**Kick-off: vacuum glass lifting stacker**

Glaziers and facade fitters still carry large panes with four people and hand cups. Our dealers want a battery-driven pedestrian stacker that grips a pane by vacuum, so that one operator can carry, lift, turn and place it. We plan 200 a year. The dealers do the servicing, so wear parts must be catalogue items and the work must need only hand tools.

Targets:
- **Load and lift:** 600 kg of glass, steel or stone sheet, lifted 1,600 mm in 25 s or less.
- **Placing:** at least 80 mm of side shift each way; tilt from upright to flat, face down; a full turn in the pane's own plane, locked at each quarter.
- **Panes:** from 1,800 x 1,100 mm upward.
- **Grip (EN 13155):** twice the 600 kg, upright at a friction of 0.5, at the lowest vacuum it may work at. No single broken hose, dead pump or lost supply may drop a pane.
- **Access:** empty, it passes a site door 1,100 mm wide and 2,100 mm high.
- **Mass:** at most 900 kg, for a 1,000 kg tail lift.
- **Travel:** 3.5 km/h loaded; it parks loaded on a 5 % ramp, and brakes when the handle is let go (ISO 3691-1).
- **Energy:** 20 panes and 1 km of travel per charge, from a 230 V socket. A pane can be lowered without power.
- **Surroundings:** dusty indoor sites.

Factory cost should be about €7,000, for a list price near €14,000. We are a steel fabrication and machining shop with one welding bay. Tooling for this product may cost €8,000 in all, so anything that needs more must be bought ready-made.

---

## 600 kg held out in front

The hub stands 375 mm above the tilt pivot and the cup faces 348 mm ahead of it, so the load swings on √(375² + 348²) = 512 mm. At 47° of tilt that radius lies level, and the load hangs 432 mm ahead of the front rollers: 5.9 kN × 0.432 = 2.5 kN m of tipping moment. The machine's own weight, with two counterweights at the rear, resists with an estimated 1.7 times as much. This position governs stability and the mast. The moving carriage and head add about 265 kg, an estimate.

| Choice | Taken | Alternative | Why it loses |
|---|---|---|---|
| Support | legs with rollers ahead of the mast | counterweight, front wheels under the mast | load 1.12 m out, the truck's rear edge 0.53 m behind: even there it takes 600 × 1.12 / 0.53 = 1,270 kg |
| Lift | 806 mm ram stroke, doubled by chains | direct 1,600 mm ram | longer than 1,600 closed, but the carriage's top is at 552 when lowered |
| Grip | six 300 mm cups | four | 8.1 kN upright at -75 kPa, only 1.4 times the load |
| Turning | by hand, with an index pin | motor, reducer and brake | cost; the operator is at the pane anyway |

The leg tips end 75 mm behind the cup frame, so an upright pane can go down to the floor. Each leg is 100 x 50 x 8 tube. With the load shifted fully to one side, about 6.9 kN on that side's roller, 620 mm ahead of the mast foot, makes 4.3 kN m and about 140 MPa.

## Holding the pane

A cup seals on 262 mm: 0.0539 m² × 75 kPa = 4.0 kN. Six hold 24 kN flat and 12.1 kN upright. They span 1,580 x 970 mm, inside the smallest pane; turned a quarter, the frame fits the door.

Two circuits have a pump and tank each. One serves the left column and the upper right cup, the other the middle column and the lower right cup, so neither set lies in one line. A holding valve in each cup's elbow keeps its vacuum if a tube or circuit fails. The vacuum supply is tapped ahead of the emergency disconnect, so a stop keeps the grip.

## The axes, need against capacity

- **Lift:** 865 kg is 8.5 kN at the carriage and 17 kN at the ram. The 50 mm bore gives 1,963 mm² × 10.5 MPa = 20.6 kN. At 4.7 l/min the carriage rises at 80 mm/s. Four rollers, 288 mm apart in height, carry about 13 kN each with the load centred. The 120 x 55 x 15 uprights bend at about 40 MPa as a whole, and their flanges under a roller at an estimated 130. Fully shifted, the load puts 1 + 100 / 270 = 1.37 times as much on one side: about 18 kN, 55 MPa and 180, against a yield of 355.
- **Side shift:** the load lies up to 952 mm ahead of two 50 mm bars, 335 apart: 5.9 × 952 / 335 = 17 kN on each. At a friction of 0.15, and with the head's own weight, that takes about 6 kN; the cylinder gives 14.
- **Tilt:** the load asks 5.9 × 0.512 = 3.0 kN m, and the head about 0.4. The cylinder pulls 2,501 mm² × 16 MPa = 40 kN. Its least arm, 107 mm at upright, gives 4.3 kN m; at 47° the arm is 153. A load-holding valve sits on the barrel.
- **Turn:** two 32010 tapered bearings on a hollow spindle. With a pane 100 mm off centre the pin, at a radius of 140, takes 590 N m / 0.14 = 4.2 kN, or 21 MPa in its 16 mm shank.
- **Travel:** rolling takes about 1,360 kg × 9.81 × 0.02 = 270 N; the drive gives 50 N m / 0.125 = 400 N continuously. Its brake holds 6 × 30 / 0.125 = 1,440 N.
- **Steering:** braking bends the shaft with 620 N m above its lower bearing, 85 MPa at 42 mm. It tapers to 30 toward the upper bearing.

## What our shop makes

Cut plate, sawn tube and turned bar need only simple jigs and fixtures at 200 a year. Whether our one welding bay keeps up isn't shown; the weld hours per machine have to be worked out. Only the cup holders and rear cover need a pattern or forming tool.

| Pieces | Material | Process, and what it asks |
|---|---|---|
| Chassis plates, skirt | S235 | laser-cut, skirt rolled; welded |
| Uprights, legs | S355 | sawn; a sized mast track needs no milling |
| Carriage, slider | S355, mostly 15 and 20 mm | plasma-cut; slider cheeks bored after welding |
| Arm cheeks | S355, 12 mm | laser-cut; pin holes reamed in line after welding |
| Cup frame | S235, 50 x 50 x 4 tube | sawn, drilled; vents for welding |
| Shift bars, pivot shaft | hardened shaft steel | ends turned, grooves for set screws |
| Bushes | phosphor bronze | turned |
| Rotation plate, hub; spindle | S355; C45 | turned |
| Cup holders, 1,200 a year | A356 | sand-cast; 2° draft, 3 mm stock on milled faces |
| Rear cover | ABS, 4 mm | thermoformed; 3° draft |
| Vacuum box | DC01, 2 mm | laser-cut, bent |

Drive, tiller head, power pack, valves, cylinders, cups, pumps, bearings and electrics are bought; the relay board is made to our own drawing. Wipers and shaft seals keep dust out of the shift bushes and the hub.

## Lines across four motions

Four hoses and the head cable run over the chain sheaves at the chain's radius, so they don't slip. The cable then rolls in a loop of 45 mm radius as the head shifts. Two vacuum tubes loop under the tilt pivot and pass through a rotary union in the spindle. A fork on the frame turns the union, so the tubes carry no torque.

## Build and service

1. Weld chassis, mast and legs as one; carriage, slider, arm and frame apart.
2. Fit wheels and hydraulics, then the drive from below with its bearing built up.
3. Stand the lift cylinder in the mast and lower the complete carriage in; add crosshead, sheaves and stops.
4. Fit arm, tilt cylinder, vacuum box, hub and cup frame.
5. Fit electrics, deck, cover and tiller, and last the batteries.

The batteries lift out through a hatch in the deck. Eight grease nipples serve the side shift, the tilt and the hub.

## Check against the brief

- **600 kg, 1,600 mm, 25 s:** load and time met, with 20 s; height met only as drawn, with 1,601 mm under power. Welding tolerances can take that 1 mm, so the limit switch needs a height adjustment, which isn't in the model yet. The limit switch stops the pump about 11 mm before the cylinder's own end, so that end lies at 1,612; at 1,600 the height would be missed by those 11 mm.
- **Shift, tilt, turn:** shift and tilt met, with 100 mm each way and 90°. The turn, 360° with four locks, is missed for panes over 27 mm off centre. For tilt and turn the pane must first be lifted clear of legs and floor. Laid flat, it may measure about 1.8 m fore and aft before its edge meets the mast, so a larger pane goes with its short side that way. Turning by hand needs a well-centred pane: 250 N × 0.64 m = 160 N m at the frame balances 600 kg only 27 mm off centre. Further off, a freed pane swings at the operator: the frame has to be cranked through a self-locking worm gear, yet to be worked out and costed.
- **Smallest pane:** met; 1,580 x 970 over the cups.
- **Twice the load:** met upright; 12.1 / 5.9 = 2.06 times at -75 kPa, where the warning comes and the lift is barred. At 27° of tilt the weight also pulls the pane off the cups, which leaves 2.06 / 1.118 = 1.84: the larger cups have to make that up too. Upright, it would be 1.9 at -70 kPa, and -73 would only just do. The pumps start sooner, at -78 kPa.
- **Single failure:** missed where lips leak, else to be tested; it rests on the holding valves and, if an oil hose breaks, on the lift cylinder's burst valve and the tilt's load-holding valve. If all three lips of one circuit leak, the other three cups hold an estimated 4.2 to 5.3 kN, less than the full load. A dead pump no longer makes up for leaks, and on building sites EN 13155 wants each circuit to hold the load twice by itself. That takes over 2 × 5.9 / 4.2 = 2.8 times the cup area, in a layout yet to be worked out that still fits the smallest pane and the door.
- **Door:** met; 2,077 high, and under 1,000 wide with the frame turned, pendant lead included.
- **900 kg:** to be weighed. The budget is 670 kg; a sum of the pieces comes nearer 760, which leaves 140 for the heavier counterweights, worm gear and larger cups.
- **3.5 km/h:** met for panes up to about 1.6 m high; 4.0 with the pane upright and in the lowest 325 mm of lift. Raised or tilted, speed drops to 0.7 for stability, and taller panes have to be carried raised. Will the buyer accept that?
- **5 % ramp:** missed with the load raised or tilted, where tyre grip holds an estimated 4 %. Heavier counterweights, yet to be worked out, have to load the drive wheel over a quarter more, after making up for the worm gear and larger cups out in front. Upright and lowered it should hold 10 %. Lifting and laying need a level floor.
- **Brake on release:** to be tested. The tiller switch allows travel only from 13 to 57° of its swing.
- **One charge:** to be tested. Twenty lifts and tilts at 110 A plus 1 km come to about 37 of 70 Ah. Charging from a 230 V socket is met, with a 10 A charger on board.
- **Lowering without power:** met, with a push knob on the valve block. Its stem brings it to a 32 mm hole in the rear cover, where a thumb reaches it without tools, as the vacuum may be fading. It sits about 4 mm inside, so that nobody leans on it.
- **Dust:** to be tested.
- **Serviced by dealers:** missed in part. Pads, rollers, seals and bearings are bought, but we turn the bronze bushes and sheaves ourselves, and pressed-in bushes and bearings need a press. All have to be catalogue parts that a hand puller can change.
- **Cost and tooling:** not costed; parts and hours have to be added up against €7,000, and pattern, forming tool and jigs against €8,000. Turning by hand, bought units, plate weldments and only two tooled parts serve them.

The model that follows still lacks the worm gear, the larger cups, the heavier counterweights, the limit switch's adjustment, and the catalogue wear parts that a hand puller can change. Its release waits for them all, for the tests, for the sums of cost and weld hours, and for the buyer's answer on speed.

design.py (build123d, millimetres) builds the pieces and their assembly, and ends with product, the parts list, where each made piece names the folder of its shop programs. Its other words: bodies: what moves as one, the first standing still; joins: how the copies of a body hold; joints: a tree, each at 0 in the pose drawn; stops: copies that meet at the end of a range; loops: pins that close a linkage; couples: gears, screws, belts and cables; followers: pushed along until they touch; rolls: how it runs on the floor; springs: their two ends; cables: drawn only; order: each copy with the way it comes from, and how far; show: about six seconds of the product at work; along: threaded on before the wire is fixed; pushed: stays until it is moved on; carries: the load of its use; yearly: how many are made in a year; spec: the ratings, loads, sizes and flows of such a product; drives: what moves each axis; tools: tool points with their payload; unit: two parts of one bought reducer or screw. Part 1 of 5:

FILE: design.py
"""Vacuum glass lifting stacker: six cups on two circuits, 600 kg, 1600 mm of lift.

x points to the machine's right, y forward, z up. Plates are drawn in their own plane, from z = 0 up.
"""

import math
from functools import cache

from build123d import *


# ---------------------------------------------------------------- sizes

# Body
BODY_X, BODY_FRONT, BODY_REAR = 390, -110, -578
BODY_BOW, BODY_CORNER = 1200, 72  # radii of the rear in plan
CLEARANCE, SKIRT_TOP, DECK_TOP = 40, 250, 795
SKIRT_T, WALL_T, DECK_T = 8, 10, 4
INNER_X, WALL_REAR, DECK_UNDER = BODY_X - SKIRT_T, BODY_FRONT - WALL_T, DECK_TOP - DECK_T
COVER_EDGE, COVER_T, COVER_ROUND = -400, 4, 30
COVER_DRAFT, COVER_SLOPE = 3, 6
PANEL_RISE, PANEL_LOW, PANEL_HIGH = 10, 420, 708  # the raised panel on the cover
COVER_SCREW_X, COVER_SCREW_Y = 100, -425
BRIDGE_Z, BRIDGE_T = 460, 12
BRIDGE_TOP = BRIDGE_Z + BRIDGE_T
FLOOR_Z, FLOOR_T, WEIGHT_T = 160, 10, 30
WEIGHT_TOP = FLOOR_Z + FLOOR_T + WEIGHT_T
DECK_SCREWS = [(s * 364, y) for s in (-1, 1) for y in (-150, -290)]
PANEL_HOLE = 22.3  # for controls with an M22 neck
STOP_BUTTON, LEVER, PENDANT_PLUG = (335, -355), (170, -360), (-260, -275)
KEY, VACUUM_KEY, GAUGE, CHARGE_PLUG = (230, -230), (110, -230), (170, -230), (280, -165)
HATCH_X, HATCH_Y, LID_T = 305, (-305, -126), 3  # the batteries lift out here
LID_TOP, LID_SCREWS = DECK_TOP + LID_T, [(s * (HATCH_X + 8), y) for s in (-1, 1) for y in (-140, -295)]
STOP_SCREWS = [(0, -24), (0, 24)]

# Legs
LEG_W, LEG_H, LEG_WALL, LEG_END, LEG_TIP = 100, 50, 8, 575, 725
NOSE_T, ROLLER_Y, ROLLER_D, ROLLER_W, AXLE_D = 10, 640, 80, 70, 20

# Mast
MAST_X, MAST_FRONT, MAST_FOOT, MAST_TOP = 305, 10, 55, 2072
FOOT_T = 25  # bears the lift cylinder's 17 kN
MAST_DEEP, MAST_FLANGE, MAST_WALL = MAST_FRONT - BODY_FRONT, 55, 15  # a mast section with a sized track of 90
MAST_Y, LEG_X = MAST_FRONT - MAST_DEEP / 2, MAST_X + LEG_W / 2
CAP_REAR, CAP_TOP, CAP_LOW, CAP_FOOT, CAP_T = -198, 2077, 1975, 1928, 8
CROSS_LOW, CROSS_HIGH, SHELF_Z, SHELF_T = 1042, 1135, 1085, 12
MESH_PITCH, MESH_COLUMN, MESH_WIRE, MESH_ROD = 15, 95, 3, 4
UPPER_MESH, LOWER_MESH = (1145, 56), (805, 16)  # first wire, number of wires
GUARD_SCREW_X = 277
GUARD_SCREW_Z = [m[0] + (k + 0.5) * MESH_PITCH for m, gaps in ((LOWER_MESH, (4, 13)), (UPPER_MESH, (4, 31, 50))) for k in gaps]
BLOCK_H, BLOCK_SCREW_X = 20, (260, 279)  # keep the carriage in the mast
LIMIT_Y, LIMIT_Z, LIMIT_TAB_T = BODY_FRONT - 1, 1997, 4  # the limit switch's face
LIMIT_RAMP, LIMIT_OVERRUN = (8, 14), 6  # on the roller plate: depth and length, and how far its foot passes the switch
SENSOR_THREAD, SENSOR_L = 35, 43  # of the height switch and the tilt switch
HEIGHT_SWITCH_Z, HEIGHT_SWITCH_D, HEIGHT_SWITCH_OUT = 380, 18, 12  # sees the roller plate in the lowest 325 of the lift
PENDANT_Y, PENDANT_Z, PENDANT_SCREW_Z = -40, 1185, (30, 75)
PENDANT_OFF, PENDANT_HALF, PENDANT_HIGH = 20, 36, 168  # the carriage passes the pendant with more than a finger's 25 (ISO 13854)
CRADLE_HALF, CRADLE_Z = 24, (26, 66)  # the pendant holder's half width, and the height of its two cheeks

# Lift
LIFT_DOWN, LIFT_UP = 580, 1032  # up to the cylinder's own end; the limit switch stops the pump 11 before it
RAM_Y, RAM_D, RAM_BORE, BARREL_D, BARREL_TOP, LIFT_PORT_Z = -33, 40, 50, 60, 1130, 100
SHEAVE_Z, SHEAVE_D, SHEAVE_ROOT, SHEAVE_IN, SHEAVE_W = 1479, 110, 86, 68, 80
CHAIN_X, CHAIN_D, CHAIN_GROOVE = 85, 15, 24.5  # ISO 4347 LH1044 (BL544): 22.8 over its pins
CHAIN_R = (SHEAVE_ROOT + CHAIN_D) / 2
CHAIN_OFF = RAM_Y - CHAIN_R - BODY_FRONT  # from an anchor's stud to the plate behind it: room for an 8 mm fillet and a ring spanner
HOSE_X, HOSE_D, HOSE_GROOVE = (110, 124, 138), 11, 11.5
HOSE_GROOVE_R = CHAIN_R + (HOSE_GROOVE - HOSE_D) / 2  # the hoses run at the chain's radius, and don't slip
HOSE_WINDOW_Z, BUSHING_D = 400, 50
HEAD_CABLE_R = 45  # where the side shift flexes it
CLAMP_Z, CLAMP_H, CLAMP_SCREWS = (760, 868), 42, [(28, 0), (39, 0)]  # on the front wall and on the carriage
CROSSHEAD_D, CROSSHEAD_FLAT, RAM_SEAT = 60, 25, 14
KEEPER_T, KEEPER_W, KEEPER_GAP, KEEPER_SCREWS = 3, 50, 2, [(26, -9), (26, 9)]
ANCHOR_STUD, TAKE_UP = 90, 45  # less the lock nut, 3 % of a chain's length

# Carriage
CARRIAGE_X, END_T, CARRIAGE_LOW, CARRIAGE_HIGH = 340, 20, 678, 1132
CROSSBAR_Y, CROSSBAR_T = RAM_Y + CHAIN_R + CHAIN_OFF, 15
CROSSBAR_FRONT = CROSSBAR_Y + CROSSBAR_T
UPPER_BAR_LOW, LOWER_BAR_HIGH, CARRIAGE_WINDOW_Z = 1034, 880, 820
ROLLER_PLATE_X, ROLLER_PLATE_T, MAST_ROLLER_Z, MAST_ROLLER_D = 225, 20, (681, 969), 89
CHAIN_LUG_Z = 725

# Side shift
SHIFT, BAR_D, BAR_NECK, BAR_Y, BAR_Z = 100, 50, 40, 120, (742, 1077)
SEAT_PLAY, BAR_GROOVE = 0.3, 3  # of a bar or shaft in a welded plate
BUSH_D, BUSH_FLANGE, BUSH_TAIL, CHEEK_T = 62, 10, 10, 20
WIPER_D, WIPER_W, GREASE_GROOVE, GREASE_HOLE = 56, 5, 3, 4
SHIFT_SPARE = 5  # between a bush and the end plate when the piston is at the cylinder's end
SLIDER_X = CARRIAGE_X - END_T - SHIFT_SPARE - SHIFT - BUSH_FLANGE
SLIDER_IN, SLIDER_FRONT, SLIDER_TOP, FOOT_TOP = SLIDER_X - CHEEK_T, 190, 1124, 780
SLIDER_PLATE_Y, SLIDER_PLATE_Z = 180, (925, 1115)
SHIFT_Y, SHIFT_Z, SHIFT_SCREWS = 105, 966, [(u, v) for u in (-21, 21) for v in (-21, 21)]
SHIFT_ROD_END, SHIFT_ROD_HOLE, SHIFT_ROD_RECESS = SLIDER_IN - CARRIAGE_X + END_T, 18, 1.8
SHIFT_PISTON, SHIFT_PORTS = (140, 180), [(0, -30, along) for along in (20, 288)]

# Tilt: places are (y, z)
TILT, PIVOT, CYLINDER_BASE, CRANK = 90, (560, 735), (215, 1085), (525, 885)
TILT_LENGTH = math.dist(CYLINDER_BASE, CRANK)
ARM_X, ARM_T, PIN_D, EYE_D = 50, 12, 25, 44
PIVOT_D, PIVOT_TUBE_D, PIVOT_WALL, PIVOT_BUSH_D, PIVOT_BUSH_L, PIVOT_NIPPLE_X = 40, 60.3, 8, 50, 20, -100
PIVOT_HALF = SLIDER_IN - BUSH_FLANGE - 0.3
TILT_PORTS = [(-28, 54, along) for along in (98, 62)]  # on the tilt cylinder's valve
TILT_PAD, TILT_VALVE_TOP, TILT_VALVE_SCREWS = 40, 74, [(x, along) for x in (-10, 10) for along in (55, 105)]
TILT_SWITCH, TILT_SWITCH_GAP = (505, 835), 4  # faces the right arm cheek, just inside its rear edge
TIE, TIE_SIZE, TILT_TAB_X, TILT_TAB_T = (385, 725), 60, 10, 8
ARM_FRONT, ARM_KNEE, ARM_TOP = 637, (597, 987), 1177
ARM_WEB_Y, ARM_CLIP_Z = ARM_FRONT - 8, 800  # the web's front face, and the vacuum tubes' clip on it
HEAD_Y, HEAD_T = 745, 15
HEAD_BOLTS = [(u, v) for u in (-85, 85) for v in (-82, 0, 82)]

# Rotation and cup frame
HUB_Z, DISC_D, DISC_T, DISC_BOSS = 1110, 335, 20, 8
DISC_Y = HEAD_Y + HEAD_T
INDEX_R, INDEX_T, INDEX_LIFT = 140, 12, 10
INDEX_PIN, INDEX_BORE, INDEX_BUSH, INDEX_HOLE = 16, 17, 24, 23.97
PLUNGER_THREAD, PLUNGER_NOSE, PLUNGER_TURN = (24, 2), 2 - DISC_T - DISC_BOSS, 90
HUB_D, HUB_L, HUB_PCD, HUB_NIPPLE_Z = 100, 60, 122, 32  # HUB_L: over both bearings
HUB_SEAL, HUB_LIP, SPINDLE_WASHER_T = (60, 80, 7), 7.5, 9
FRAME_Y, TUBE, TUBE_WALL = 800, 50, 4
FRAME_MID, HUB_Y = FRAME_Y + TUBE / 2, FRAME_Y - INDEX_T
CUP_X, CUP_Z, RAIL_Z, POST_X, FRAME_HALF, SPARE_HOLE = 640, 335, 125, 185, 470, 50  # SPARE_HOLE: from a tube's open end
CUP_D, PAD_Y, PAD_DEEP = 300, 872, 36
HOLDER_D, HOLDER_FLAT, HOLDER_T, HOLDER_RIB_Y, HOLDER_LUG_X = 270, 105, 10, 36, 37
HOLDER_SLOT, HOLDER_DRAFT, HOLDER_STOCK, HOLDER_GATE_X, HOLDER_SEAT_HALF = TUBE + 0.6, 2, 3, 132, 15
PAD_SCREWS = [(u, v) for u in (-80, 80) for v in (-80, 80)]
PORT_X, PORT_WINDOW, PORT_D, PORT_PITCH = 115, 22, 13.16, 1.337  # G1/4
BLUE_X, RED_X = 305, 250
MANIFOLD_X = (-BLUE_X, -RED_X, RED_X, BLUE_X)
UNION_FLATS, UNION_TUBE_Z, UNION_TUBE_OUT = 24, 8, 12  # the rotor's flats, and its two ports: from the axis, and ahead of the spindle
DRIVER_T, DRIVER_W, DRIVER_OUT, DRIVER_SCREW_Z, TUBE_CLIP_X = 3, 40, 5, 12, -95  # DRIVER_OUT: its fork, ahead of the spindle

# Vacuum box
BOX_X, BOX_Y, BOX_Z, BOX_T = (100, 290), (215, 495), (788, 1032), 2
BOX_MID, BOX_HOLE = sum(BOX_Z) / 2, (150, 81)  # the ends' hole: x, and height from the middle
BOX_COVER_SCREW = (11, 100)  # from the end, from the middle
TOP_HOLES, TOP_HOLE_D, TUBE_LOOP = [(205, 240), (262, 240)], 18, 100  # the blow-off tubes loop over the box
TANK_X, TANK_FEET, TANK_D = (147, 241), (305, 435), 80
PUMP_Y, PUMP_Z, PUMP_SCREWS = (270, 370), 925, [(-35, 0), (35, 0)]
RELAY_UNIT, RELAY_SCREWS = (245, 248), [(-20, 0), (20, 0)]
VACUUM_SWITCHES, VACUUM_LAMPS, VACUUM_GAUGE = [(235, 345), (235, 395)], [(150, 350), (150, 410)], (205, 455)
SWITCH_EAR, TIE_MOUNT = 28, (235, 10)  # TIE_MOUNT: x, and height from the middle
SWITCH_SCREWS = [(x, y + s * SWITCH_EAR) for s, (x, y) in zip((-1, 1), VACUUM_SWITCHES)]

# Drive and steering
STEER_Y, STEER, WHEEL_D, WHEEL_W, WHEEL_PCD = -400, 90, 250, 80, 76
IDLER_Z, MOTOR_Z, FIRST_STAGE, SECOND_STAGE = 91, 178, 5, 6
GLAND_X, GLAND_OUT = (0, -20, -40), 98  # on the motor's terminal box: its two cores and the brake's lead
DRIVE_LEADS, LEAD_PITCH, LEAD_DROP = (7, 7, 5), 10, 13  # their diameters, and how they lie under the bridge
LEAD_CLAMP_H, LEAD_CLAMP_SCREWS = 22, [(-22, 0), (22, 0)]
DRIVE_TOP, FLANGE_T, STEER_PCD, STEER_STOP_R, STEER_STOP_D = 380, 12, 100, 88, 25
THRUST_Z, THRUST_D, THRUST_PCD, THRUST_BEARING = 430, 92, 116, 32009
THRUST_SEALS = (55, 75, 8), (42, 72, 8)  # under and over the bearing: shaft, bore, width
SHAFT_D, SHAFT_TOP, SHAFT_TAPER, PILOT_D, PILOT_H = 30, 862, (580, 640), 40, 4
PILLOW_Z, PILLOW_H, PILLOW_BOLT_X, POST_T, POST_TOP = 675, 43, 60.5, 6, 740
PILLOW_FOOT, PILLOW_SLOT, PILLOW_WASHER_T = 17, (21, 17), 2.5  # UCP206, for M14
POST_Y = STEER_Y + PILLOW_H
CASTOR, CASTOR_D, CASTOR_TRAIL = (290, -372), 100, 35
CASTOR_PIVOT, CASTOR_STOP, CASTOR_SWING, CASTOR_SPRING_Z = (34, -70), 30, 5, (-52.1, -20.1)  # (y, z) from the castor's top
CASTOR_SCREWS = [(u, v) for u in (-40, 40) for v in (-30, 30)]

# Tiller: places are (y, z) from its hinge
TILLER_HINGE, TILLER_LEAN, TILLER_DOWN = (-402, 920), 8, 70
TILLER_W, TILLER_T, TILLER_LENGTH, TILLER_DEEP = 75, 3, 260, (70, 51)
TILLER_WINDOW, TILLER_SCREW_X, TILLER_SCREW_S = 42, 22, (60, 205)
YOKE_TOP, YOKE_T, YOKE_D, EAR_X, EAR_R = 875, 8, 104, 31, 28
YOKE_CABLE_D, YOKE_CABLE_Y = 18, 31
YOKE_HUB_D, YOKE_HUB_Z, YOKE_BOLT_Z = 42, 807, 835
GAS_LOW, GAS_HIGH, GAS_PIN_SEAT = (-24, -26), 170, 7.97
TILLER_SWITCH, TILLER_TAB_T = (6, 56), 5  # the switch's face: behind the hinge, and up the arm

# Power
BATTERY, BATTERY_X, BATTERY_Y, TRAY_T, TIE_ROD_X = (260, 168, 212), 133, -213, 4, 285
BATTERY_TOP, TRAY_X = BRIDGE_TOP + TRAY_T + BATTERY[2], BATTERY_X + BATTERY[0] / 2 + 0.1
PACK, PACK_SCREWS = (-265, -420), [(u, v) for u in (-70, 70) for v in (-70, 70)]
PACK_HALF, VALVE_W, VALVE_H, VALVE_SCREWS = 56, 70, 88, [(-20, 44), (20, 44)]  # the valve block is flanged to the pack
LOWERING_KNOB, KNOB_D, KNOB_OUT, KNOB_HOLE = (16, -60, 44), 26, 56, 32  # on the valve block's rear face; a thumb reaches it through the cover
VALVE_PORTS = [(22, -8), (54, -8), (22, -44), (54, -44), (38, 24)]  # from the flange: shift and tilt by turns, and lift
CHARGER, CHARGER_SCREWS = (290, -220), [(0, -78), (0, 78)]
HOSE_HOLE, LEAD_HOLE, DRIVE_LEAD_HOLE = (-158, -333), (325, -245), (180, -440)  # in the bridge
LEAD_CLAMPS = [(DRIVE_LEAD_HOLE[0], -300), (50, -180)]  # under it
CHARGE_FUSE, VACUUM_FUSE, FUSE_SCREWS = (235, BATTERY_Y), (165, BATTERY_Y), [(-26, 0), (26, 0)]
EARTH, LID_EARTH, EARTH_T = (350, -195), (205, -165), 0.8  # both seats are masked from paint
ELECTRIC_X, ELECTRIC_Y, ELECTRIC_T, ELECTRIC_TOP = (145, 375), -348, 4, 705
ELECTRIC_FEET = [(175, -320), (345, -320)]
CONTROLLER, BRANCH_FUSES, CONTACTOR, FUSE, BOARD = (212, 545), (293, 545), (335, 545), (335, 650), (229, 649)  # (x, z) on the panel
CONTROLLER_SCREWS, CONTACTOR_SCREWS = [(-56, 0), (56, 0)], [(0, -40), (0, 40)]
BOARD_SIZE, BOARD_T, STANDOFF = (160, 104), 1.6, 12
BOARD_PLUGS = {"lever": (-60, 42), "gauge": (-45, 42), "pendant": (-14, 42), "stop": (20, 42), "key": (40, 42), "limit": (57, 42), "height": (70, 29), "vacuum supply": (70, -20),
               "valves": (-51, -42), "traction": (-28, -42), "head": (3, -42), "contactor": (31, -42), "charger": (43, -42)}
BOARD_SCREWS = [(u, v) for u in (-75, 75) for v in (-47, 47)]

# Standard parts
PITCH = {3: 0.5, 4: 0.7, 5: 0.8, 6: 1, 8: 1.25, 10: 1.5, 12: 1.75, 14: 2, 16: 2}
FREE = {3: 3.4, 4: 4.5, 5: 5.5, 6: 6.6, 8: 9, 10: 11, 12: 13.5, 14: 15.5, 16: 17.5}
CAP_HEAD = {3: 5.5, 4: 7, 5: 8.5, 6: 10, 8: 13, 10: 16, 12: 18}
COUNTERSINK = 27  # for ISO 10642 M12
BUTTON_HEAD = {4: 7.6, 5: 9.5, 6: 10.5}
HEXAGON = {6: (10, 4, 5.2), 8: (13, 5.3, 6.8), 10: (16, 6.4, 8.4), 12: (18, 7.5, 10.8), 14: (21, 8.8, 12.8), 16: (24, 10, 14.8)}  # flats, head, nut
BALL_BEARINGS = {6204: (20, 47, 14), 6305: (25, 62, 17)}
TAPER_BEARINGS = {32009: (45, 75, 20), 32010: (50, 80, 20)}
BALL_GRIP, SEAT_GRIP = 0.007, 0.015  # on the radius: M7 for ball bearings, N7 and n6 for tapered ones
NIPPLE = (8, 1)  # thread and pitch of the grease nipples
CLINCH_HOLE = 5.4
ROLLER_SWITCH, ROLLER_SWITCH_TIP, ROLLER_SWITCH_TRAVEL = (24, 15, 32), 20, 6  # it switches after 2 of its travel
ROLLER_SWITCH_SCREWS = [(-7, -20), (7, -20)]  # across it, and from its face

# ---------------------------------------------------------------- features

X, Y, Z = Vector(1, 0, 0), Vector(0, 1, 0), Vector(0, 0, 1)
SIDES = (-1, 1)
CUT = Mode.SUBTRACT


def sin(degrees):
    return math.sin(math.radians(degrees))


def cos(degrees):
    return math.cos(math.radians(degrees))


def tan(degrees):
    return math.tan(math.radians(degrees))


def at(x, y, z, up=Z, right=None):
    """A place whose z axis is up, and whose x axis is right."""
    return Location(Plane((x, y, z), x_dir=right or (Y if abs(up.X) > 0.9 else X), z_dir=up))


def spot(place, *point):
    return tuple((place * Pos(point)).position)


def around(centre, pattern):
    return [(centre[0] + u, centre[1] + v) for u, v in pattern]


def ring(diameter, count, start=0):
    return [(diameter / 2 * cos(start + k * 360 / count), diameter / 2 * sin(start + k * 360 / count)) for k in range(count)]


def polygon(*corners):
    """A sketch through corners (x, y) or (x, y, radius)."""
    with BuildSketch(mode=Mode.PRIVATE) as sketch:
        Polygon(*[c[:2] for c in corners], align=None)
        for x, y, radius in (c for c in corners if len(c) == 3):
            fillet(sketch.vertices().sort_by_distance((x, y, 0))[0], radius)
    return sketch.sketch


def mirrored(*corners):
    """The corners, and their images in the y axis."""
    return [*corners, *((-c[0], *c[1:]) for c in reversed(corners))]


def rectangle(x0, x1, y0, y1, radius=0):
    return polygon(*((x, y, radius) if radius else (x, y) for x, y in ((x0, y0), (x1, y0), (x1, y1), (x0, y1))))


def plate(sketch, thickness, z=0, mode=Mode.ADD):
    extrude(sketch.moved(Pos(0, 0, z)), thickness, dir=Z, mode=mode)


def block(x0, x1, y0, y1, z0, z1, radius=0, mode=Mode.ADD):
    plate(rectangle(x0, x1, y0, y1, radius), z1 - z0, z0, mode)


def rod(diameter, start, end, mode=Mode.ADD):
    way = Vector(end) - Vector(start)
    add(Solid.make_cylinder(diameter / 2, way.length, Plane(start, z_dir=way)), mode=mode)


def turned(*profile, place=Location(), mode=Mode.ADD):
    """Revolves the half section (radius, z) about the z axis of place."""
    add(Solid.revolve(Plane.XZ * polygon(*profile).face(), 360, Axis.Z).moved(place), mode=mode)


def holes(diameter, spots):
    """Through holes along z."""
    with Locations(*spots):
        Hole(diameter / 2)


def tapped(size, depth, places):
    """Blind threads into the faces at these places, with the tap drill's run-out and point."""
    core, floor = (size - PITCH[size]) / 2, -depth - 3 * PITCH[size]
    for place in places:
        turned((0, 0), (size / 2, 0), (size / 2, -depth), (core, -depth), (core, floor), (0, floor - 0.6 * core), place=place, mode=CUT)


def legs(strip):
    """Walks a bent strip: (start, heading, thickness, moves). A move is a length, or (angle, inner radius); the metal lies to the left."""
    start, heading, thickness, moves = strip
    here, found = Vector(*start), []
    for move in moves:
        along, left = Vector(cos(heading), sin(heading)), Vector(-sin(heading), cos(heading))
        found.append((move, here, along, left))
        if isinstance(move, tuple):
            heading += move[0]
            here += (left - Vector(-sin(heading), cos(heading))) * bend_centre(move, thickness)
        else:
            here += along * move
    return found


def bend_centre(move, thickness):
    """How far left of the strip's right face a bend's centre lies."""
    angle, radius = move
    return radius + thickness if angle > 0 else -radius


def bent(strip, z0, z1):
    """Extrudes the strip's section."""
    thickness, edges = strip[2], []
    for move, here, along, left in legs(strip):
        for start, inset in ((here, 0), (here + left * thickness, thickness)):
            if isinstance(move, tuple):
                chord = left - left.rotate(Axis.Z, move[0])
                edges.append(Edge.make_tangent_arc(start, along, start + chord * (bend_centre(move, thickness) - inset)))
            else:
                edges.append(Edge.make_line(start, start + along * move))
    ends = [Edge.make_line(edges[0] @ 0, edges[1] @ 0), Edge.make_line(edges[-2] @ 1, edges[-1] @ 1)]
    plate(Face(Wire(edges + ends)), z1 - z0, z0)


def channel(width, height, thickness, radius):
    """The strip of a U that opens toward +y, with its back on the x axis."""
    leg, corner = height - thickness - radius, (90, radius)
    return (-width / 2, height), -90, thickness, [leg, corner, width - 2 * (thickness + radius), corner, leg]


def square_tube(width, height, wall, length):
    block(-width / 2, width / 2, -height / 2, height / 2, 0, length, 1.5 * wall)
    block(wall - width / 2, width / 2 - wall, wall - height / 2, height / 2 - wall, 0, length, wall / 2, CUT)


def hexagon(flats, z0, z1, mode=Mode.ADD):
    plate(polygon(*ring(flats / cos(30), 6)), z1 - z0, z0, mode)


# ---------------------------------------------------------------- chassis

BOW_LAND = 10  # flat between the skirt's bends
BOW_ANGLE = math.degrees(math.asin((BODY_X - BODY_CORNER) / math.hypot(BODY_BOW - BODY_CORNER, BOW_LAND)) - math.atan2(BOW_LAND, BODY_BOW - BODY_CORNER))
SKIRT_SIDE = BODY_FRONT - BODY_REAR - BODY_BOW + (BODY_BOW - BODY_CORNER) * cos(BOW_ANGLE) - BOW_LAND * sin(BOW_ANGLE)
SKIRT_CORNER = (90 - BOW_ANGLE, BODY_CORNER - SKIRT_T)
SKIRT_STRIP = (-BODY_X, BODY_FRONT), -90, SKIRT_T, [SKIRT_SIDE, SKIRT_CORNER, BOW_LAND, (2 * BOW_ANGLE, BODY_BOW - SKIRT_T), BOW_LAND, SKIRT_CORNER, SKIRT_SIDE]
POST_STRIP = channel(260, 50, POST_T, 8)
TRAY_STRIP = channel(BATTERY[1] + 16, 35, TRAY_T, 4)
COVER_SEAT = DECK_TOP - COVER_T / cos(COVER_SLOPE) + (POST_Y - COVER_EDGE) * tan(COVER_SLOPE)  # the cover's underside, over the post
LIMIT_X = ROLLER_PLATE_X + ROLLER_PLATE_T / 2
HEIGHT_SWITCH = (LIMIT_X, HEIGHT_SWITCH_Z)
ELECTRIC_STRIP = (0, ELECTRIC_TOP - BRIDGE_TOP), -90, ELECTRIC_T, [ELECTRIC_TOP - BRIDGE_TOP - 8, (90, 4), 34]


def hose_holes(window_z, clamp_z):
    """On each side a hole for a bushing, and two threads for a clamp."""
    holes(BUSHING_D, [(s * HOSE_X[1], window_z) for s in SIDES])
    holes(5, [(s * (HOSE_X[1] + u), clamp_z) for s in SIDES for u, _ in CLAMP_SCREWS])


def make_front_wall():
    with BuildPart() as part:
        block(-INNER_X, INNER_X, CLEARANCE, DECK_UNDER, 0, WALL_T)
        hose_holes(HOSE_WINDOW_Z, CLAMP_Z[0])
        holes(50, [(0, LIFT_PORT_Z)])
        holes(HEIGHT_SWITCH_D, [HEIGHT_SWITCH])
    return part.part


def make_skirt():
    with BuildPart() as part:
        bent(SKIRT_STRIP, 0, SKIRT_TOP - CLEARANCE)
    return part.part


def make_side_panel():
    with BuildPart() as part:
        block(COVER_EDGE + 1, BODY_FRONT, SKIRT_TOP, DECK_UNDER, 0, SKIRT_T)
        holes(20, [(-200, 748)])  # for a sling hook
    return part.part


def make_leg_lug():
    with BuildPart() as part:
        plate(polygon((0, 0), (0, 36), (-140, 36, 10), (-140, 0, 10)), 12)
    return part.part


def make_floor_plate():
    """Carries a castor and a counterweight."""
    with BuildPart() as part:
        plate(polygon((INNER_X, WALL_REAR), (200, WALL_REAR), (200, -445, 30), (INNER_X, -445)), FLOOR_T)
        holes(FREE[8], around(CASTOR, CASTOR_SCREWS))
    return part.part


def make_counterweight():
    """Keeps the drive wheel's grip with 600 kg held out; it takes the castor's screws, and the right one the charger."""
    with BuildPart() as part:
        plate(polygon((INNER_X - 8, WALL_REAR - 8, 10), (170, WALL_REAR - 8, 10), (170, -550, 10), (INNER_X - 8, -505, 50)), WEIGHT_T)
        holes(8, around(CASTOR, CASTOR_SCREWS))
        tapped(5, 10, [at(x, y, WEIGHT_T) for x, y in around(CHARGER, CHARGER_SCREWS)])
    return part.part


def lead_clamp_places():
    return [at(*centre, BRIDGE_Z, -Z, across) for centre, across in zip(LEAD_CLAMPS, (X, Y))]


def make_bridge():
    """The plate that the drive hangs under, and that batteries and hydraulics stand on."""
    with BuildPart() as part:
        plate(polygon(*mirrored((INNER_X, WALL_REAR), (INNER_X, COVER_EDGE + 5), (352, -510, 20), (150, -545, 20))), BRIDGE_T)
        holes(THRUST_D + 0.5, [(0, STEER_Y)])
        holes(146, [PACK])
        holes(BUSHING_D, [HOSE_HOLE, LEAD_HOLE, DRIVE_LEAD_HOLE])
        holes(FREE[10], around((0, STEER_Y), ring(THRUST_PCD, 4)))
        holes(8, [*around(PACK, PACK_SCREWS), *((s * TIE_ROD_X, BATTERY_Y) for s in SIDES)])
        holes(6, [*ELECTRIC_FEET, EARTH])
        holes(5, [spot(place, u, v, 0)[:2] for place in lead_clamp_places() for u, v in LEAD_CLAMP_SCREWS])
    return part.part


def make_steering_post():
    """Carries the steering shaft's upper bearing; the notch keeps its weld away from a screw of the lower one."""
    with BuildPart() as part:
        bent(POST_STRIP, 0, POST_TOP - BRIDGE_TOP)
        extrude(Plane.XZ * polygon(*mirrored((35, 0), (35, 25, 8))), POST_T, both=True, mode=CUT)
        for side in SIDES:
            rod(FREE[14], (side * PILLOW_BOLT_X, 0, PILLOW_Z - BRIDGE_TOP), (side * PILLOW_BOLT_X, POST_T, PILLOW_Z - BRIDGE_TOP), CUT)
    return part.part


def make_steering_stop():
    with BuildPart() as part:
        rod(STEER_STOP_D, (0, 0, 0), (0, 0, BRIDGE_Z - DRIVE_TOP - 3))
    return part.part


def make_battery_tray():
    with BuildPart() as part:
        bent(TRAY_STRIP, -TRAY_X, TRAY_X)
    return part.part


def make_tray_end():
    with BuildPart() as part:
        block(-60, 60, 0, 35, 0, TRAY_T)
    return part.part


def make_battery_strap():
    with BuildPart() as part:
        block(-TIE_ROD_X - 15, TIE_ROD_X + 15, -18, 18, 0, 8, 6)
        holes(FREE[8], [(s * TIE_ROD_X, 0) for s in SIDES])
        holes(4, [spot for x, _ in (CHARGE_FUSE, VACUUM_FUSE) for spot in around((x, 0), FUSE_SCREWS)])
    return part.part


def make_deck_tab():
    with BuildPart() as part:
        plate(polygon((INNER_X - DECK_SCREWS[-1][0], -18), (INNER_X - DECK_SCREWS[-1][0], 18), (-14, 18, 6), (-14, -18, 6)), 8)
        holes(6, [(0, 0)])
    return part.part


def make_cover_bracket():
    """Stands on edge behind the post's top, and takes one of the cover's screws."""
    top, screw = COVER_SEAT - POST_TOP, COVER_SCREW_Y - POST_Y + COVER_T * sin(COVER_SLOPE)
    with BuildPart() as part:
        plate(polygon((0, -35), (0, top - 12), (-45, top - 45 * tan(COVER_SLOPE)), (-85, top - 85 * tan(COVER_SLOPE)), (-85, top - 40), (-20, -35)), 12)
        tapped(6, 14, [at(screw, top + screw * tan(COVER_SLOPE), 6, Vector(-sin(COVER_SLOPE), cos(COVER_SLOPE), 0), Z)])
    return part.part


def make_cover_keeper():
    """Stands on the skirt, inside the cover's lower edge."""
    with BuildPart() as part:
        plate(polygon(*mirrored((20, 0), (15, 22, 4))), 3)
    return part.part


def make_deck():
    with BuildPart() as part:
        block(-BODY_X, BODY_X, COVER_EDGE + 1, BODY_FRONT, 0, DECK_T, 3)
        holes(88, [(0, STEER_Y)])
        block(-HATCH_X, HATCH_X, *HATCH_Y, 0, DECK_T, 6, CUT)
        holes(4, LID_SCREWS)
        holes(PANEL_HOLE, [STOP_BUTTON, LEVER])
        holes(FREE[5], around(STOP_BUTTON, STOP_SCREWS))
        holes(FREE[6], DECK_SCREWS)
    return part.part


def make_battery_lid():
    with BuildPart() as part:
        block(-HATCH_X - 17, HATCH_X + 17, HATCH_Y[0] - 10, HATCH_Y[1] + 4, 0, LID_T, 8)
        holes(PANEL_HOLE, [PENDANT_PLUG, KEY, VACUUM_KEY, GAUGE, CHARGE_PLUG])
        holes(FREE[4], LID_SCREWS)
        holes(FREE[6], [LID_EARTH])
    return part.part


def cover_body(inset=0, past=0):
    """The cover's outside, or with inset its inside; past runs it on beyond its two open sides."""
    front, low, draft = COVER_EDGE + past, SKIRT_TOP + 1 - past, tan(COVER_DRAFT)
    bow_y, half = BODY_REAR + BODY_BOW, BODY_X - inset
    with BuildPart(mode=Mode.PRIVATE) as body:
        with BuildSketch(Plane.XY.offset(low)) as plan:
            Polygon(*mirrored((half + past * draft, front), (half - 200 * draft, COVER_EDGE - 200)), align=None)
            with Locations((0, bow_y)):
                Circle(BODY_BOW - inset, mode=Mode.INTERSECT)
            fillet(plan.vertices().group_by(Axis.Y)[0], BODY_CORNER - inset)
        extrude(amount=DECK_TOP)
        split(bisect_by=Plane((0, COVER_EDGE, DECK_TOP - inset / cos(COVER_SLOPE)), z_dir=(0, -tan(COVER_SLOPE), 1)), keep=Keep.BOTTOM)
        fillet([e for e in body.faces().sort_by(Axis.Z)[-1].edges() if e.center().Y < front - 1], COVER_ROUND - inset)
        outlines = []
        for depth in (0, 45):  # the raised panel, which fades out at the top
            grow = 2.2 * depth - 2.4 * inset
            corners = mirrored((88 + 0.85 * grow, PANEL_LOW - grow, 30 + grow), (168 + grow, DECK_TOP))
            outlines.append(at(0, BODY_REAR - PANEL_RISE - 2 + depth, 0, -Y) * polygon(*corners).face())
        r, knee = BODY_BOW + PANEL_RISE - inset, PANEL_HIGH - 0.15 * inset
        crown = Solid.revolve(Plane.XZ * polygon((0, 0), (r, 0), (r, knee), (r - 16, knee + 52), (0, knee + 52)).face(), 360, Axis.Z).moved(Pos(0, bow_y))
        add(Solid.make_loft([o.outer_wire() for o in outlines], ruled=True) & crown)
    return body.part


def cover_screw_places():
    z = DECK_TOP + (COVER_SCREW_Y - COVER_EDGE) * tan(COVER_SLOPE)
    return [at(s * COVER_SCREW_X, COVER_SCREW_Y, z, Vector(0, -sin(COVER_SLOPE), cos(COVER_SLOPE))) for s in SIDES]


def make_cover():
    with BuildPart() as part:
        add(cover_body())
        add(cover_body(COVER_T, 5), mode=CUT)
        rod(40, (0, STEER_Y, DECK_TOP - 15), (0, STEER_Y, DECK_TOP + 5), CUT)
        x, y, z = spot(VALVES, *LOWERING_KNOB)
        rod(KNOB_HOLE, (x, y - 100, z), (x, y, z), CUT)
        with Locations(*cover_screw_places()):
            Hole(FREE[6] / 2, COVER_T + 2)
    return part.part


def make_electric_panel():
    """Its z runs along the machine's x."""
    with BuildPart() as part:
        bent(ELECTRIC_STRIP, *ELECTRIC_X)
        upright_ones = [spot for centre in (CONTACTOR, FUSE, BRANCH_FUSES) for spot in around(centre, CONTACTOR_SCREWS)]
        for size, spots in ((4, [*around(CONTROLLER, CONTROLLER_SCREWS), *upright_ones]), (4.2, around(BOARD, BOARD_SCREWS))):
            for x, z in spots:
                rod(size, (0, z - BRIDGE_TOP, x), (ELECTRIC_T, z - BRIDGE_TOP, x), CUT)
        for x, y in ELECTRIC_FEET:
            rod(FREE[6], (y - ELECTRIC_Y, 0, x), (y - ELECTRIC_Y, ELECTRIC_T, x), CUT)
    return part.part


def make_relay_board():
    with BuildPart() as part:
        Box(*BOARD_SIZE, BOARD_T, align=(Align.CENTER, Align.CENTER, Align.MIN))
        holes(3.2, BOARD_SCREWS)
    return part.part


# ---------------------------------------------------------------- mast and legs

CAP_STRIP = channel(2 * (MAST_X + CAP_T), MAST_FRONT - CAP_REAR, CAP_T, 10)
PENDANT_STRIP = (-25, 25), -90, 2, [21, (90, 2), 42, (90, 2), 96]
CRADLE_STRIP = channel(78, 28, 2, 2)


def upright(side):
    """Channel with its back on the x axis; side 1 is the right one, whose +x is the machine's front."""
    half, rear = MAST_DEEP / 2, -side * MAST_DEEP / 2
    flange_holes = [(6, rear, GUARD_SCREW_X, z) for z in GUARD_SCREW_Z] + [(FREE[8], -rear, x, MAST_TOP - BLOCK_H / 2) for x in BLOCK_SCREW_X]
    with BuildPart() as part:
        plate(polygon(*mirrored((half, 0), (half, MAST_FLANGE), (half - MAST_WALL, MAST_FLANGE), (half - MAST_WALL, MAST_WALL))), MAST_TOP - MAST_FOOT)
        for size, face, x, z in flange_holes:
            rod(size, (face, MAST_X - x, z - MAST_FOOT), (0, MAST_X - x, z - MAST_FOOT), CUT)
        for z in PENDANT_SCREW_Z if side < 0 else ():
            rod(5, (MAST_Y - PENDANT_Y, 0, PENDANT_Z + z - MAST_FOOT), (MAST_Y - PENDANT_Y, MAST_WALL, PENDANT_Z + z - MAST_FOOT), CUT)
    return part.part


def make_left_upright():
    return upright(-1)


def make_right_upright():
    return upright(1)


def make_mast_foot():
    with BuildPart() as part:
        block(-MAST_X, MAST_X, BODY_FRONT, MAST_FRONT + 10, 0, FOOT_T)
        holes(FREE[12], [(0, RAM_Y)])
        turned((0, 0), (COUNTERSINK / 2, 0), (0, COUNTERSINK / 2), place=Pos(0, RAM_Y), mode=CUT)
    return part.part


def make_mast_cap():
    deep, joint, high = MAST_FRONT - CAP_REAR, BODY_FRONT - CAP_REAR, CAP_TOP - CAP_FOOT
    flank = polygon((0, CAP_LOW - CAP_FOOT), (joint - 10, CAP_LOW - CAP_FOOT, 40), (joint - 10, 0), (deep, 0), (deep, high - 25), (joint, high - 25), (joint - 22, high, 15), (0, high))
    with BuildPart() as part:
        bent(CAP_STRIP, 0, high)
        extrude(Plane.YZ * flank, MAST_X + CAP_T, both=True, mode=Mode.INTERSECT)
        rod(30, (-BODY_X, joint - 34, high - 42), (BODY_X, joint - 34, high - 42), CUT)  # sling holes
    return part.part


def make_cross_member():
    with BuildPart() as part:
        block(-MAST_X + 8, MAST_X - 8, CROSS_LOW, CROSS_HIGH, 0, 10, 3)
    return part.part


def make_anchor_shelf():
    """Steadies the lift cylinder and takes the chains' fixed ends."""
    with BuildPart() as part:
        plate(polygon(*mirrored((CHAIN_X + 18, BODY_FRONT), (CHAIN_X + 18, RAM_Y - 30, 8), (45, RAM_Y - 8, 10), (45, RAM_Y + 44, 25))), SHELF_T)
        holes(BARREL_D + 0.6, [(0, RAM_Y)])
        holes(FREE[16], [(s * CHAIN_X, RAM_Y - CHAIN_R) for s in SIDES])
    return part.part


def make_stop_block():
    """Stands 6 mm over the upper roller at full lift: the cylinder's own end is the stop."""
    web, inner, front, rear = MAST_X - MAST_WALL - 1.5, MAST_X - MAST_FLANGE, MAST_FRONT - MAST_WALL, BODY_FRONT + MAST_WALL + 2
    with BuildPart() as part:
        plate(polygon((web, front), (inner, front), (inner, rear, 4), (web, rear)), BLOCK_H)
        tapped(8, 18, [at(x, front, BLOCK_H / 2, Y) for x in BLOCK_SCREW_X])
    return part.part


def make_switch_tab():
    """The limit switch hangs under it."""
    with BuildPart() as part:
        block(LIMIT_X - 15, MAST_X - 10, BODY_FRONT - 36, BODY_FRONT, 0, LIMIT_TAB_T)
        holes(FREE[4], around((LIMIT_X, LIMIT_Y), ROLLER_SWITCH_SCREWS))
    return part.part


def make_leg():
    with BuildPart() as part:
        square_tube(LEG_W, LEG_H, LEG_WALL, LEG_END - BODY_FRONT)
    return part.part


def make_nose_plate():
    """Drawn about the load roller's axle."""
    root, tip, low = LEG_END - ROLLER_Y, LEG_TIP - ROLLER_Y, CLEARANCE - ROLLER_D / 2
    with BuildPart() as part:
        plate(polygon((root, low), (-40, low, 15), (-18, -26, 20), (22, -26, 20), (tip, -6, 6), (tip, 24, 8), (20, low + LEG_H - 6, 60), (root, low + LEG_H)), NOSE_T)
        holes(AXLE_D + 0.03, [(0, 0)])
        rod(5, (0, 0, NOSE_T / 2), (0, -26, NOSE_T / 2), CUT)  # the axle's set screw
    return part.part


def make_toe():
    with BuildPart() as part:
        block(-LEG_W / 2 + NOSE_T, LEG_W / 2 - NOSE_T, 0, 34, 0, 12)
    return part.part


def make_roller_axle():
    r = AXLE_D / 2 - 0.01
    with BuildPart() as part:
        turned((0, 0), (r - 1, 0), (r, 1), (r, LEG_W - 1), (r - 1, LEG_W), (0, LEG_W))
    return part.part


def make_roller_spacer():
    with BuildPart() as part:
        turned((10.15, 0), (13.5, 0), (13.5, 4.8), (10.15, 4.8))
    return part.part


def make_pendant_holder():
    """A hook under the pendant, and a cheek on each side of it, bent from one blank."""
    with BuildPart(mode=Mode.PRIVATE) as cradle:
        bent(CRADLE_STRIP, *CRADLE_Z)
    with BuildPart() as part:
        bent(PENDANT_STRIP, -CRADLE_HALF, CRADLE_HALF)
        add(at(25, 0, 0, Y, -Z) * cradle.part)
        block(-26, 11, -1, 26, -12, 12, mode=CUT)  # for the pendant's gland
        for z in PENDANT_SCREW_Z:
            rod(FREE[5], (23, z + 2, 0), (25, z + 2, 0), CUT)
    return part.part


# ---------------------------------------------------------------- lift

KEEPER_RISE = CHAIN_R + CHAIN_D / 2 + KEEPER_GAP - CROSSHEAD_FLAT
KEEPER_STRIP = (14, CROSSHEAD_FLAT), 0, KEEPER_T, [24, (90, KEEPER_T), KEEPER_RISE - 3 * KEEPER_T, (-90, KEEPER_T), SHEAVE_IN + SHEAVE_W - 47]


def make_crosshead():
    r, end = CROSSHEAD_D / 2, SHEAVE_IN + SHEAVE_W + 0.2
    half = [(r, SHEAVE_IN - 9), (r - 1, SHEAVE_IN - 8), (16, SHEAVE_IN - 8), (16, SHEAVE_IN), (12.49, SHEAVE_IN), (12.49, end - 1), (11.5, end), (0, end)]
    with BuildPart() as part:
        turned(*half, *((radius, -z) for radius, z in reversed(half)))
        tapped(10, 22, [at(0, 0, s * end, Z * s) for s in SIDES])
        rod(RAM_D + 0.5, (0, -r, 0), (0, -RAM_SEAT, 0), CUT)
        rod(20, (0, r, 0), (0, RAM_SEAT, 0), CUT)
        rod(FREE[12], (0, -r, 0), (0, r, 0), CUT)
        block(-r, r, CROSSHEAD_FLAT, r, -SHEAVE_IN, SHEAVE_IN, mode=CUT)
        tapped(6, 12, [at(v, CROSSHEAD_FLAT, s * u, Y) for s in SIDES for u, v in KEEPER_SCREWS])
    return part.part


def make_sheave():
    """One groove for the chain, and a round one for each hose or cable."""
    r, root, (_, outside, width) = SHEAVE_D / 2, SHEAVE_ROOT / 2, BALL_BEARINGS[6305]
    seat, (a, b) = outside / 2 - BALL_GRIP, (CHAIN_X - SHEAVE_IN + s * CHAIN_GROOVE / 2 for s in SIDES)
    with BuildPart() as part:
        turned((seat + 0.5, 0), (r - 0.5, 0), (r, 0.5), (r, a), (root, a), (root, b), (r, b), (r, SHEAVE_W - 0.5), (r - 0.5, SHEAVE_W), (seat + 0.5, SHEAVE_W), (seat, SHEAVE_W - 0.5),
               (seat, SHEAVE_W - width), (seat - 3, SHEAVE_W - width), (seat - 3, width), (seat, width), (seat, 0.5))
        with BuildSketch(Plane.XZ):
            with Locations(*((HOSE_GROOVE_R + 5, x - SHEAVE_IN) for x in HOSE_X)):
                SlotCenterToCenter(10, HOSE_GROOVE)
        revolve(axis=Axis.Z, mode=CUT)
    return part.part


def make_chain_keeper():
    """Reaches over a sheave, so that a slack chain or hose can't leave its groove."""
    with BuildPart() as part:
        bent(KEEPER_STRIP, -KEEPER_W / 2, KEEPER_W / 2)
        for u, v in KEEPER_SCREWS:
            rod(FREE[6], (u, CROSSHEAD_FLAT, v), (u, CROSSHEAD_FLAT + KEEPER_T, v), CUT)
    return part.part


def make_upper_crossbar():
    with BuildPart() as part:
        block(-CARRIAGE_X, CARRIAGE_X, UPPER_BAR_LOW, CARRIAGE_HIGH, 0, CROSSBAR_T)
    return part.part


def make_lower_crossbar():
    with BuildPart() as part:
        block(-CARRIAGE_X, CARRIAGE_X, CARRIAGE_LOW, LOWER_BAR_HIGH, 0, CROSSBAR_T)
        hose_holes(CARRIAGE_WINDOW_Z, CLAMP_Z[1])
    return part.part


def end_plate(seat, spread=0):
    plate(polygon((CROSSBAR_FRONT, CARRIAGE_LOW), (215, CARRIAGE_LOW, 5), (215, 735, 10), (160, 790, 20), (160, CARRIAGE_HIGH, 5), (CROSSBAR_FRONT, CARRIAGE_HIGH)), END_T)
    holes(seat + SEAT_PLAY, [(BAR_Y, z + s * spread / 2) for s, z in zip(SIDES, BAR_Z)])


def make_end_plate():
    """The left one: the bars' necks float in it, and so does the end of the shift cylinder's rod."""
    with BuildPart() as part:
        end_plate(BAR_NECK)
        holes(SHIFT_ROD_HOLE, [(SHIFT_Y, SHIFT_Z)])
    return part.part


def make_right_end_plate():
    """The bars go in through it. Set screws press them toward each other, so the seats lie further apart than the bushes by their play."""
    with BuildPart() as part:
        end_plate(BAR_D, SEAT_PLAY)
        for z, edge in zip(BAR_Z, (CARRIAGE_LOW, CARRIAGE_HIGH)):
            rod(10, (BAR_Y, z, END_T / 2), (BAR_Y, edge, END_T / 2), CUT)
    return part.part


def make_roller_plate():
    """Its lower edge lands on the mast's foot, and the ramp in its rear edge presses the limit switch in by 4."""
    low, high, rear = MAST_FOOT + LIFT_DOWN, MAST_TOP - BLOCK_H - LIFT_UP, MAST_Y - 45
    (deep, long), foot = LIMIT_RAMP, LIMIT_Z - LIFT_UP + LIMIT_OVERRUN
    with BuildPart() as part:
        plate(polygon((rear, low, 10), (CROSSBAR_Y, low, 10), (CROSSBAR_Y, CARRIAGE_HIGH - 10), (-10, CARRIAGE_HIGH - 10, 10), (-42, high, 6), (rear + deep, high, 4),
                      (rear + deep, foot + long, 6), (rear, foot, 6)), ROLLER_PLATE_T)
        holes(25, [(MAST_Y, z) for z in MAST_ROLLER_Z])
    return part.part


def make_chain_lug():
    with BuildPart() as part:
        plate(polygon(*mirrored((32, CHAIN_OFF), (24, -22, 10))), 12)
        holes(FREE[16], [(0, 0)])
    return part.part


# ---------------------------------------------------------------- side shift and tilt


def screw_groove(r, z):
    """The corners of a groove that the tip of an M10 set screw reaches into."""
    return (r, z - 5.2), (r - BAR_GROOVE, z - 5.2), (r - BAR_GROOVE, z + 5.2), (r, z + 5.2)

def make_shift_bar():
    """It slopes 0.0043 at a bush under the rated load, 0.13 over the bush's length."""
    r, neck, end = BAR_D / 2, BAR_NECK / 2, CARRIAGE_X
    with BuildPart() as part:
        turned((0, -end), (neck - 1, -end), (neck, 1 - end), (neck, END_T - end), (r - 1, END_T - end), (r, END_T + 3 - end), *screw_groove(r, end - END_T / 2), (r, end - 1), (r - 1, end), (0, end))
    return part.part


def make_bush():
    """Pressed in by 0.08, which leaves 0.2 of play. Grease passes from the outer groove to the inner one; a wiper sits in each end."""
    bore, seat, flange, wiper, tail = BAR_D / 2 + 0.13, BUSH_D / 2 + 0.04, BUSH_D / 2 + 5, WIPER_D / 2, -CHEEK_T - BUSH_TAIL
    (a, b), deep = ((s * GREASE_GROOVE - CHEEK_T) / 2 for s in SIDES), WIPER_W + 0.5
    with BuildPart() as part:
        turned((wiper + 0.5, tail), (seat - 1, tail), (seat, tail + 1.5), (seat, a), (seat - 1, a), (seat - 1, b), (seat, b), (seat, 0), (flange, 0), (flange, BUSH_FLANGE - 1), (flange - 1, BUSH_FLANGE),
               (wiper + 0.5, BUSH_FLANGE), (wiper, BUSH_FLANGE - 0.5), (wiper, BUSH_FLANGE - deep), (bore + 0.5, BUSH_FLANGE - deep), (bore, BUSH_FLANGE - deep - 0.5),
               (bore, b), (bore + 1, b), (bore + 1, a), (bore, a), (bore, tail + deep + 0.5), (bore + 0.5, tail + deep), (wiper, tail + deep), (wiper, tail + 0.5))
        rod(GREASE_HOLE, (0, 0, -CHEEK_T / 2), (0, BUSH_D, -CHEEK_T / 2), CUT)
    return part.part


def make_pivot_bush():
    """Pressed into the pivot tube by 0.08, which leaves 0.15 of play; the tube between the two is full of grease."""
    bore, seat, flange, tail = PIVOT_D / 2 + 0.1, PIVOT_BUSH_D / 2 + 0.04, PIVOT_BUSH_D / 2 + 5, -PIVOT_BUSH_L
    with BuildPart() as part:
        turned((bore + 1, tail), (seat - 1, tail), (seat, tail + 1.5), (seat, 0), (flange, 0), (flange, BUSH_FLANGE - 1), (flange - 1, BUSH_FLANGE),
               (bore + 1, BUSH_FLANGE), (bore, BUSH_FLANGE - 1), (bore, tail + 1))
    return part.part


def make_slider_cheek():
    with BuildPart() as part:
        plate(polygon((68, CARRIAGE_LOW, 25), (SLIDER_FRONT, CARRIAGE_LOW), (SLIDER_FRONT, SLIDER_TOP, 20), (68, SLIDER_TOP, 25), (68, 920, 20), (115, 890, 20), (115, 810, 20), (68, 780, 20)), CHEEK_T)
        holes(BUSH_D, [(BAR_Y, z) for z in BAR_Z])
        block(40, SHIFT_Y + 13, SHIFT_Z - 13, SHIFT_Z + 13, 0, CHEEK_T, 12, CUT)  # for the shift cylinder's rod
        holes(FREE[8], around((SHIFT_Y, SHIFT_Z), SHIFT_SCREWS))
        for z, edge in zip(BAR_Z, (CARRIAGE_LOW, SLIDER_TOP)):  # for grease nipples
            rod(NIPPLE[0], (BAR_Y, z, CHEEK_T / 2), (BAR_Y, edge, CHEEK_T / 2), CUT)
    return part.part


def make_slider_foot():
    y, z = PIVOT
    with BuildPart() as part:
        plate(polygon((SLIDER_FRONT, CARRIAGE_LOW), (430, CARRIAGE_LOW), (430, z - 38), (y + 42, z - 38, 36), (y + 42, FOOT_TOP, 36), (SLIDER_FRONT, FOOT_TOP)), CHEEK_T)
        holes(PIVOT_D + SEAT_PLAY, [PIVOT])
        rod(10, (y, z, CHEEK_T / 2), (y, FOOT_TOP, CHEEK_T / 2), CUT)  # the shaft's set screw
    return part.part


def make_slider_plate():
    with BuildPart() as part:
        block(-SLIDER_IN, SLIDER_IN, *SLIDER_PLATE_Z, 0, CHEEK_T)
    return part.part


def make_slider_tie():
    with BuildPart() as part:
        square_tube(TIE_SIZE, TIE_SIZE, 8, 2 * SLIDER_IN)
        rod(5, (0, 0, SLIDER_IN), (0, -TIE_SIZE / 2, SLIDER_IN), CUT)  # vent
    return part.part


def make_tilt_switch_tab():
    """Stands on the slider's tie, and holds the tilt switch between the arm's cheeks."""
    (y, z), top = TILT_SWITCH, TIE[1] + TIE_SIZE / 2
    with BuildPart() as part:
        plate(polygon((TIE[0] - 17, top), (TIE[0] + 17, top), (TIE[0] + 17, top + 12, 8), (y + 20, z - 14, 15), (y + 20, z + 20, 15), (y - 15, z + 20, 20), (TIE[0] - 17, top + 35, 15)), TILT_TAB_T)
        holes(HEIGHT_SWITCH_D, [TILT_SWITCH])
    return part.part


def make_cylinder_lug():
    root = SLIDER_PLATE_Y - CYLINDER_BASE[0]
    with BuildPart() as part:
        plate(polygon((root, -95), (30, -25, 28), (30, 28, 28), (root, 22)), ARM_T)
        holes(PIN_D, [(0, 0)])
    return part.part


def make_box_bearer():
    with BuildPart() as part:
        block(*BOX_X, -20, 20, 0, BOX_Z[0] - FOOT_TOP, 4)
        holes(FREE[6], [(x, 0) for x in TANK_X])
    return part.part


def make_pivot_shaft():
    r, end = PIVOT_D / 2, SLIDER_X + 2
    half = [*screw_groove(r, SLIDER_X - CHEEK_T / 2), (r, end - 1), (r - 1, end), (0, end)]
    with BuildPart() as part:
        turned(*half, *((radius, -z) for radius, z in reversed(half)))
    return part.part


def make_pivot_tube():
    """Each end is bored for a bush."""
    r, seat, floor = PIVOT_TUBE_D / 2, PIVOT_BUSH_D / 2, PIVOT_HALF - PIVOT_BUSH_L - 1
    half = [(r, PIVOT_HALF), (seat + 0.5, PIVOT_HALF), (seat, PIVOT_HALF - 0.5), (seat, floor), (r - PIVOT_WALL, floor)]
    with BuildPart() as part:
        turned(*half, *((radius, -z) for radius, z in reversed(half)))
        rod(NIPPLE[0], (0, 0, PIVOT_NIPPLE_X), (0, r, PIVOT_NIPPLE_X), CUT)
    return part.part


def make_arm_cheek():
    y, z = PIVOT
    with BuildPart() as part:
        plate(polygon((HEAD_Y, ARM_TOP), (*ARM_KNEE, 6), (555, ARM_KNEE[1], 15), (CRANK[0] - 36, CRANK[1] + 10, 45), (y - 46, z - 46, 42), (ARM_FRONT, z - 46, 70),
                      (ARM_FRONT, 926, 40), (HEAD_Y, 1025)), ARM_T)
        holes(PIVOT_TUBE_D + 0.3, [PIVOT])
        holes(PIN_D, [CRANK])
    return part.part


def make_arm_web():
    with BuildPart() as part:
        block(ARM_T - ARM_X, ARM_X - ARM_T, 0, 140, 0, 10)
        holes(4, [(0, ARM_CLIP_Z - FOOT_TOP)])  # for the vacuum tubes' clip
    return part.part


def make_arm_rib():
    with BuildPart() as part:
        block(ARM_T - ARM_X, ARM_X - ARM_T, 0, 55, 0, 10)
    return part.part


def make_head_plate():
    with BuildPart() as part:
        block(-110, 110, -100, 100, 0, HEAD_T, 5)
        holes(72, [(0, 0)])
        holes(FREE[12], HEAD_BOLTS)
    return part.part


def make_cylinder_pin():
    r, length = PIN_D / 2 - 0.02, 2 * ARM_X + 0.2
    with BuildPart() as part:
        turned((0, 6), (16, 6), (17, 5), (17, 0), (r, 0), (r, 1 - length), (r - 1, -length), (0, -length))
        tapped(10, 22, [at(0, 0, -length, -Z)])
    return part.part


# ---------------------------------------------------------------- rotation and cup frame

SPINDLE_LENGTH, SPINDLE_HEAD, SPINDLE_BORE = 110, 12, 22.5
SPINDLE_THREAD, SPINDLE_RELIEF = (45, 1.5), (93, 96)


def make_rotation_plate():
    r, top, land = DISC_D / 2, DISC_T + DISC_BOSS, HUB_SEAL[0] / 2
    with BuildPart() as part:
        turned((27, 0), (r - 1, 0), (r, 1), (r, DISC_T - 1), (r - 1, DISC_T), (land, DISC_T), (land, top - 1), (land - 0.5, top), (26, top), (26, 1))
        holes(12, HEAD_BOLTS)
        holes(PLUNGER_THREAD[0], [(INDEX_R, 0)])
    return part.part


def make_spindle():
    """Hollow, for the rotary union; the nut draws its head against the rotation plate."""
    seat, thread, (a, b), end = DISC_T + DISC_BOSS - 1, SPINDLE_THREAD[0] / 2, SPINDLE_RELIEF, SPINDLE_LENGTH
    bore, head = SPINDLE_BORE / 2, -SPINDLE_HEAD
    with BuildPart() as part:
        turned((bore + 1, head), (34, head), (35, head + 1), (35, 0), (26.04, 0), (26.04, seat - 2), (24.99, seat), (24.99, a - 1), (24, a), (thread - 1.2, a), (thread - 1.2, b),
               (thread, b), (thread, end - 1.2), (thread - 1.2, end), (bore + 1, end), (bore, end - 1), (bore, head + 1))
    return part.part


def make_spindle_washer():
    """Passes the nut's preload to the outer bearing, and is the land of its seal."""
    r, bore = HUB_SEAL[0] / 2, TAPER_BEARINGS[32010][0] / 2 + 0.05
    with BuildPart() as part:
        turned((bore + 0.5, 0), (r - 0.5, 0), (r, 1), (r, SPINDLE_WASHER_T), (bore, SPINDLE_WASHER_T), (bore, 0.5))
    return part.part
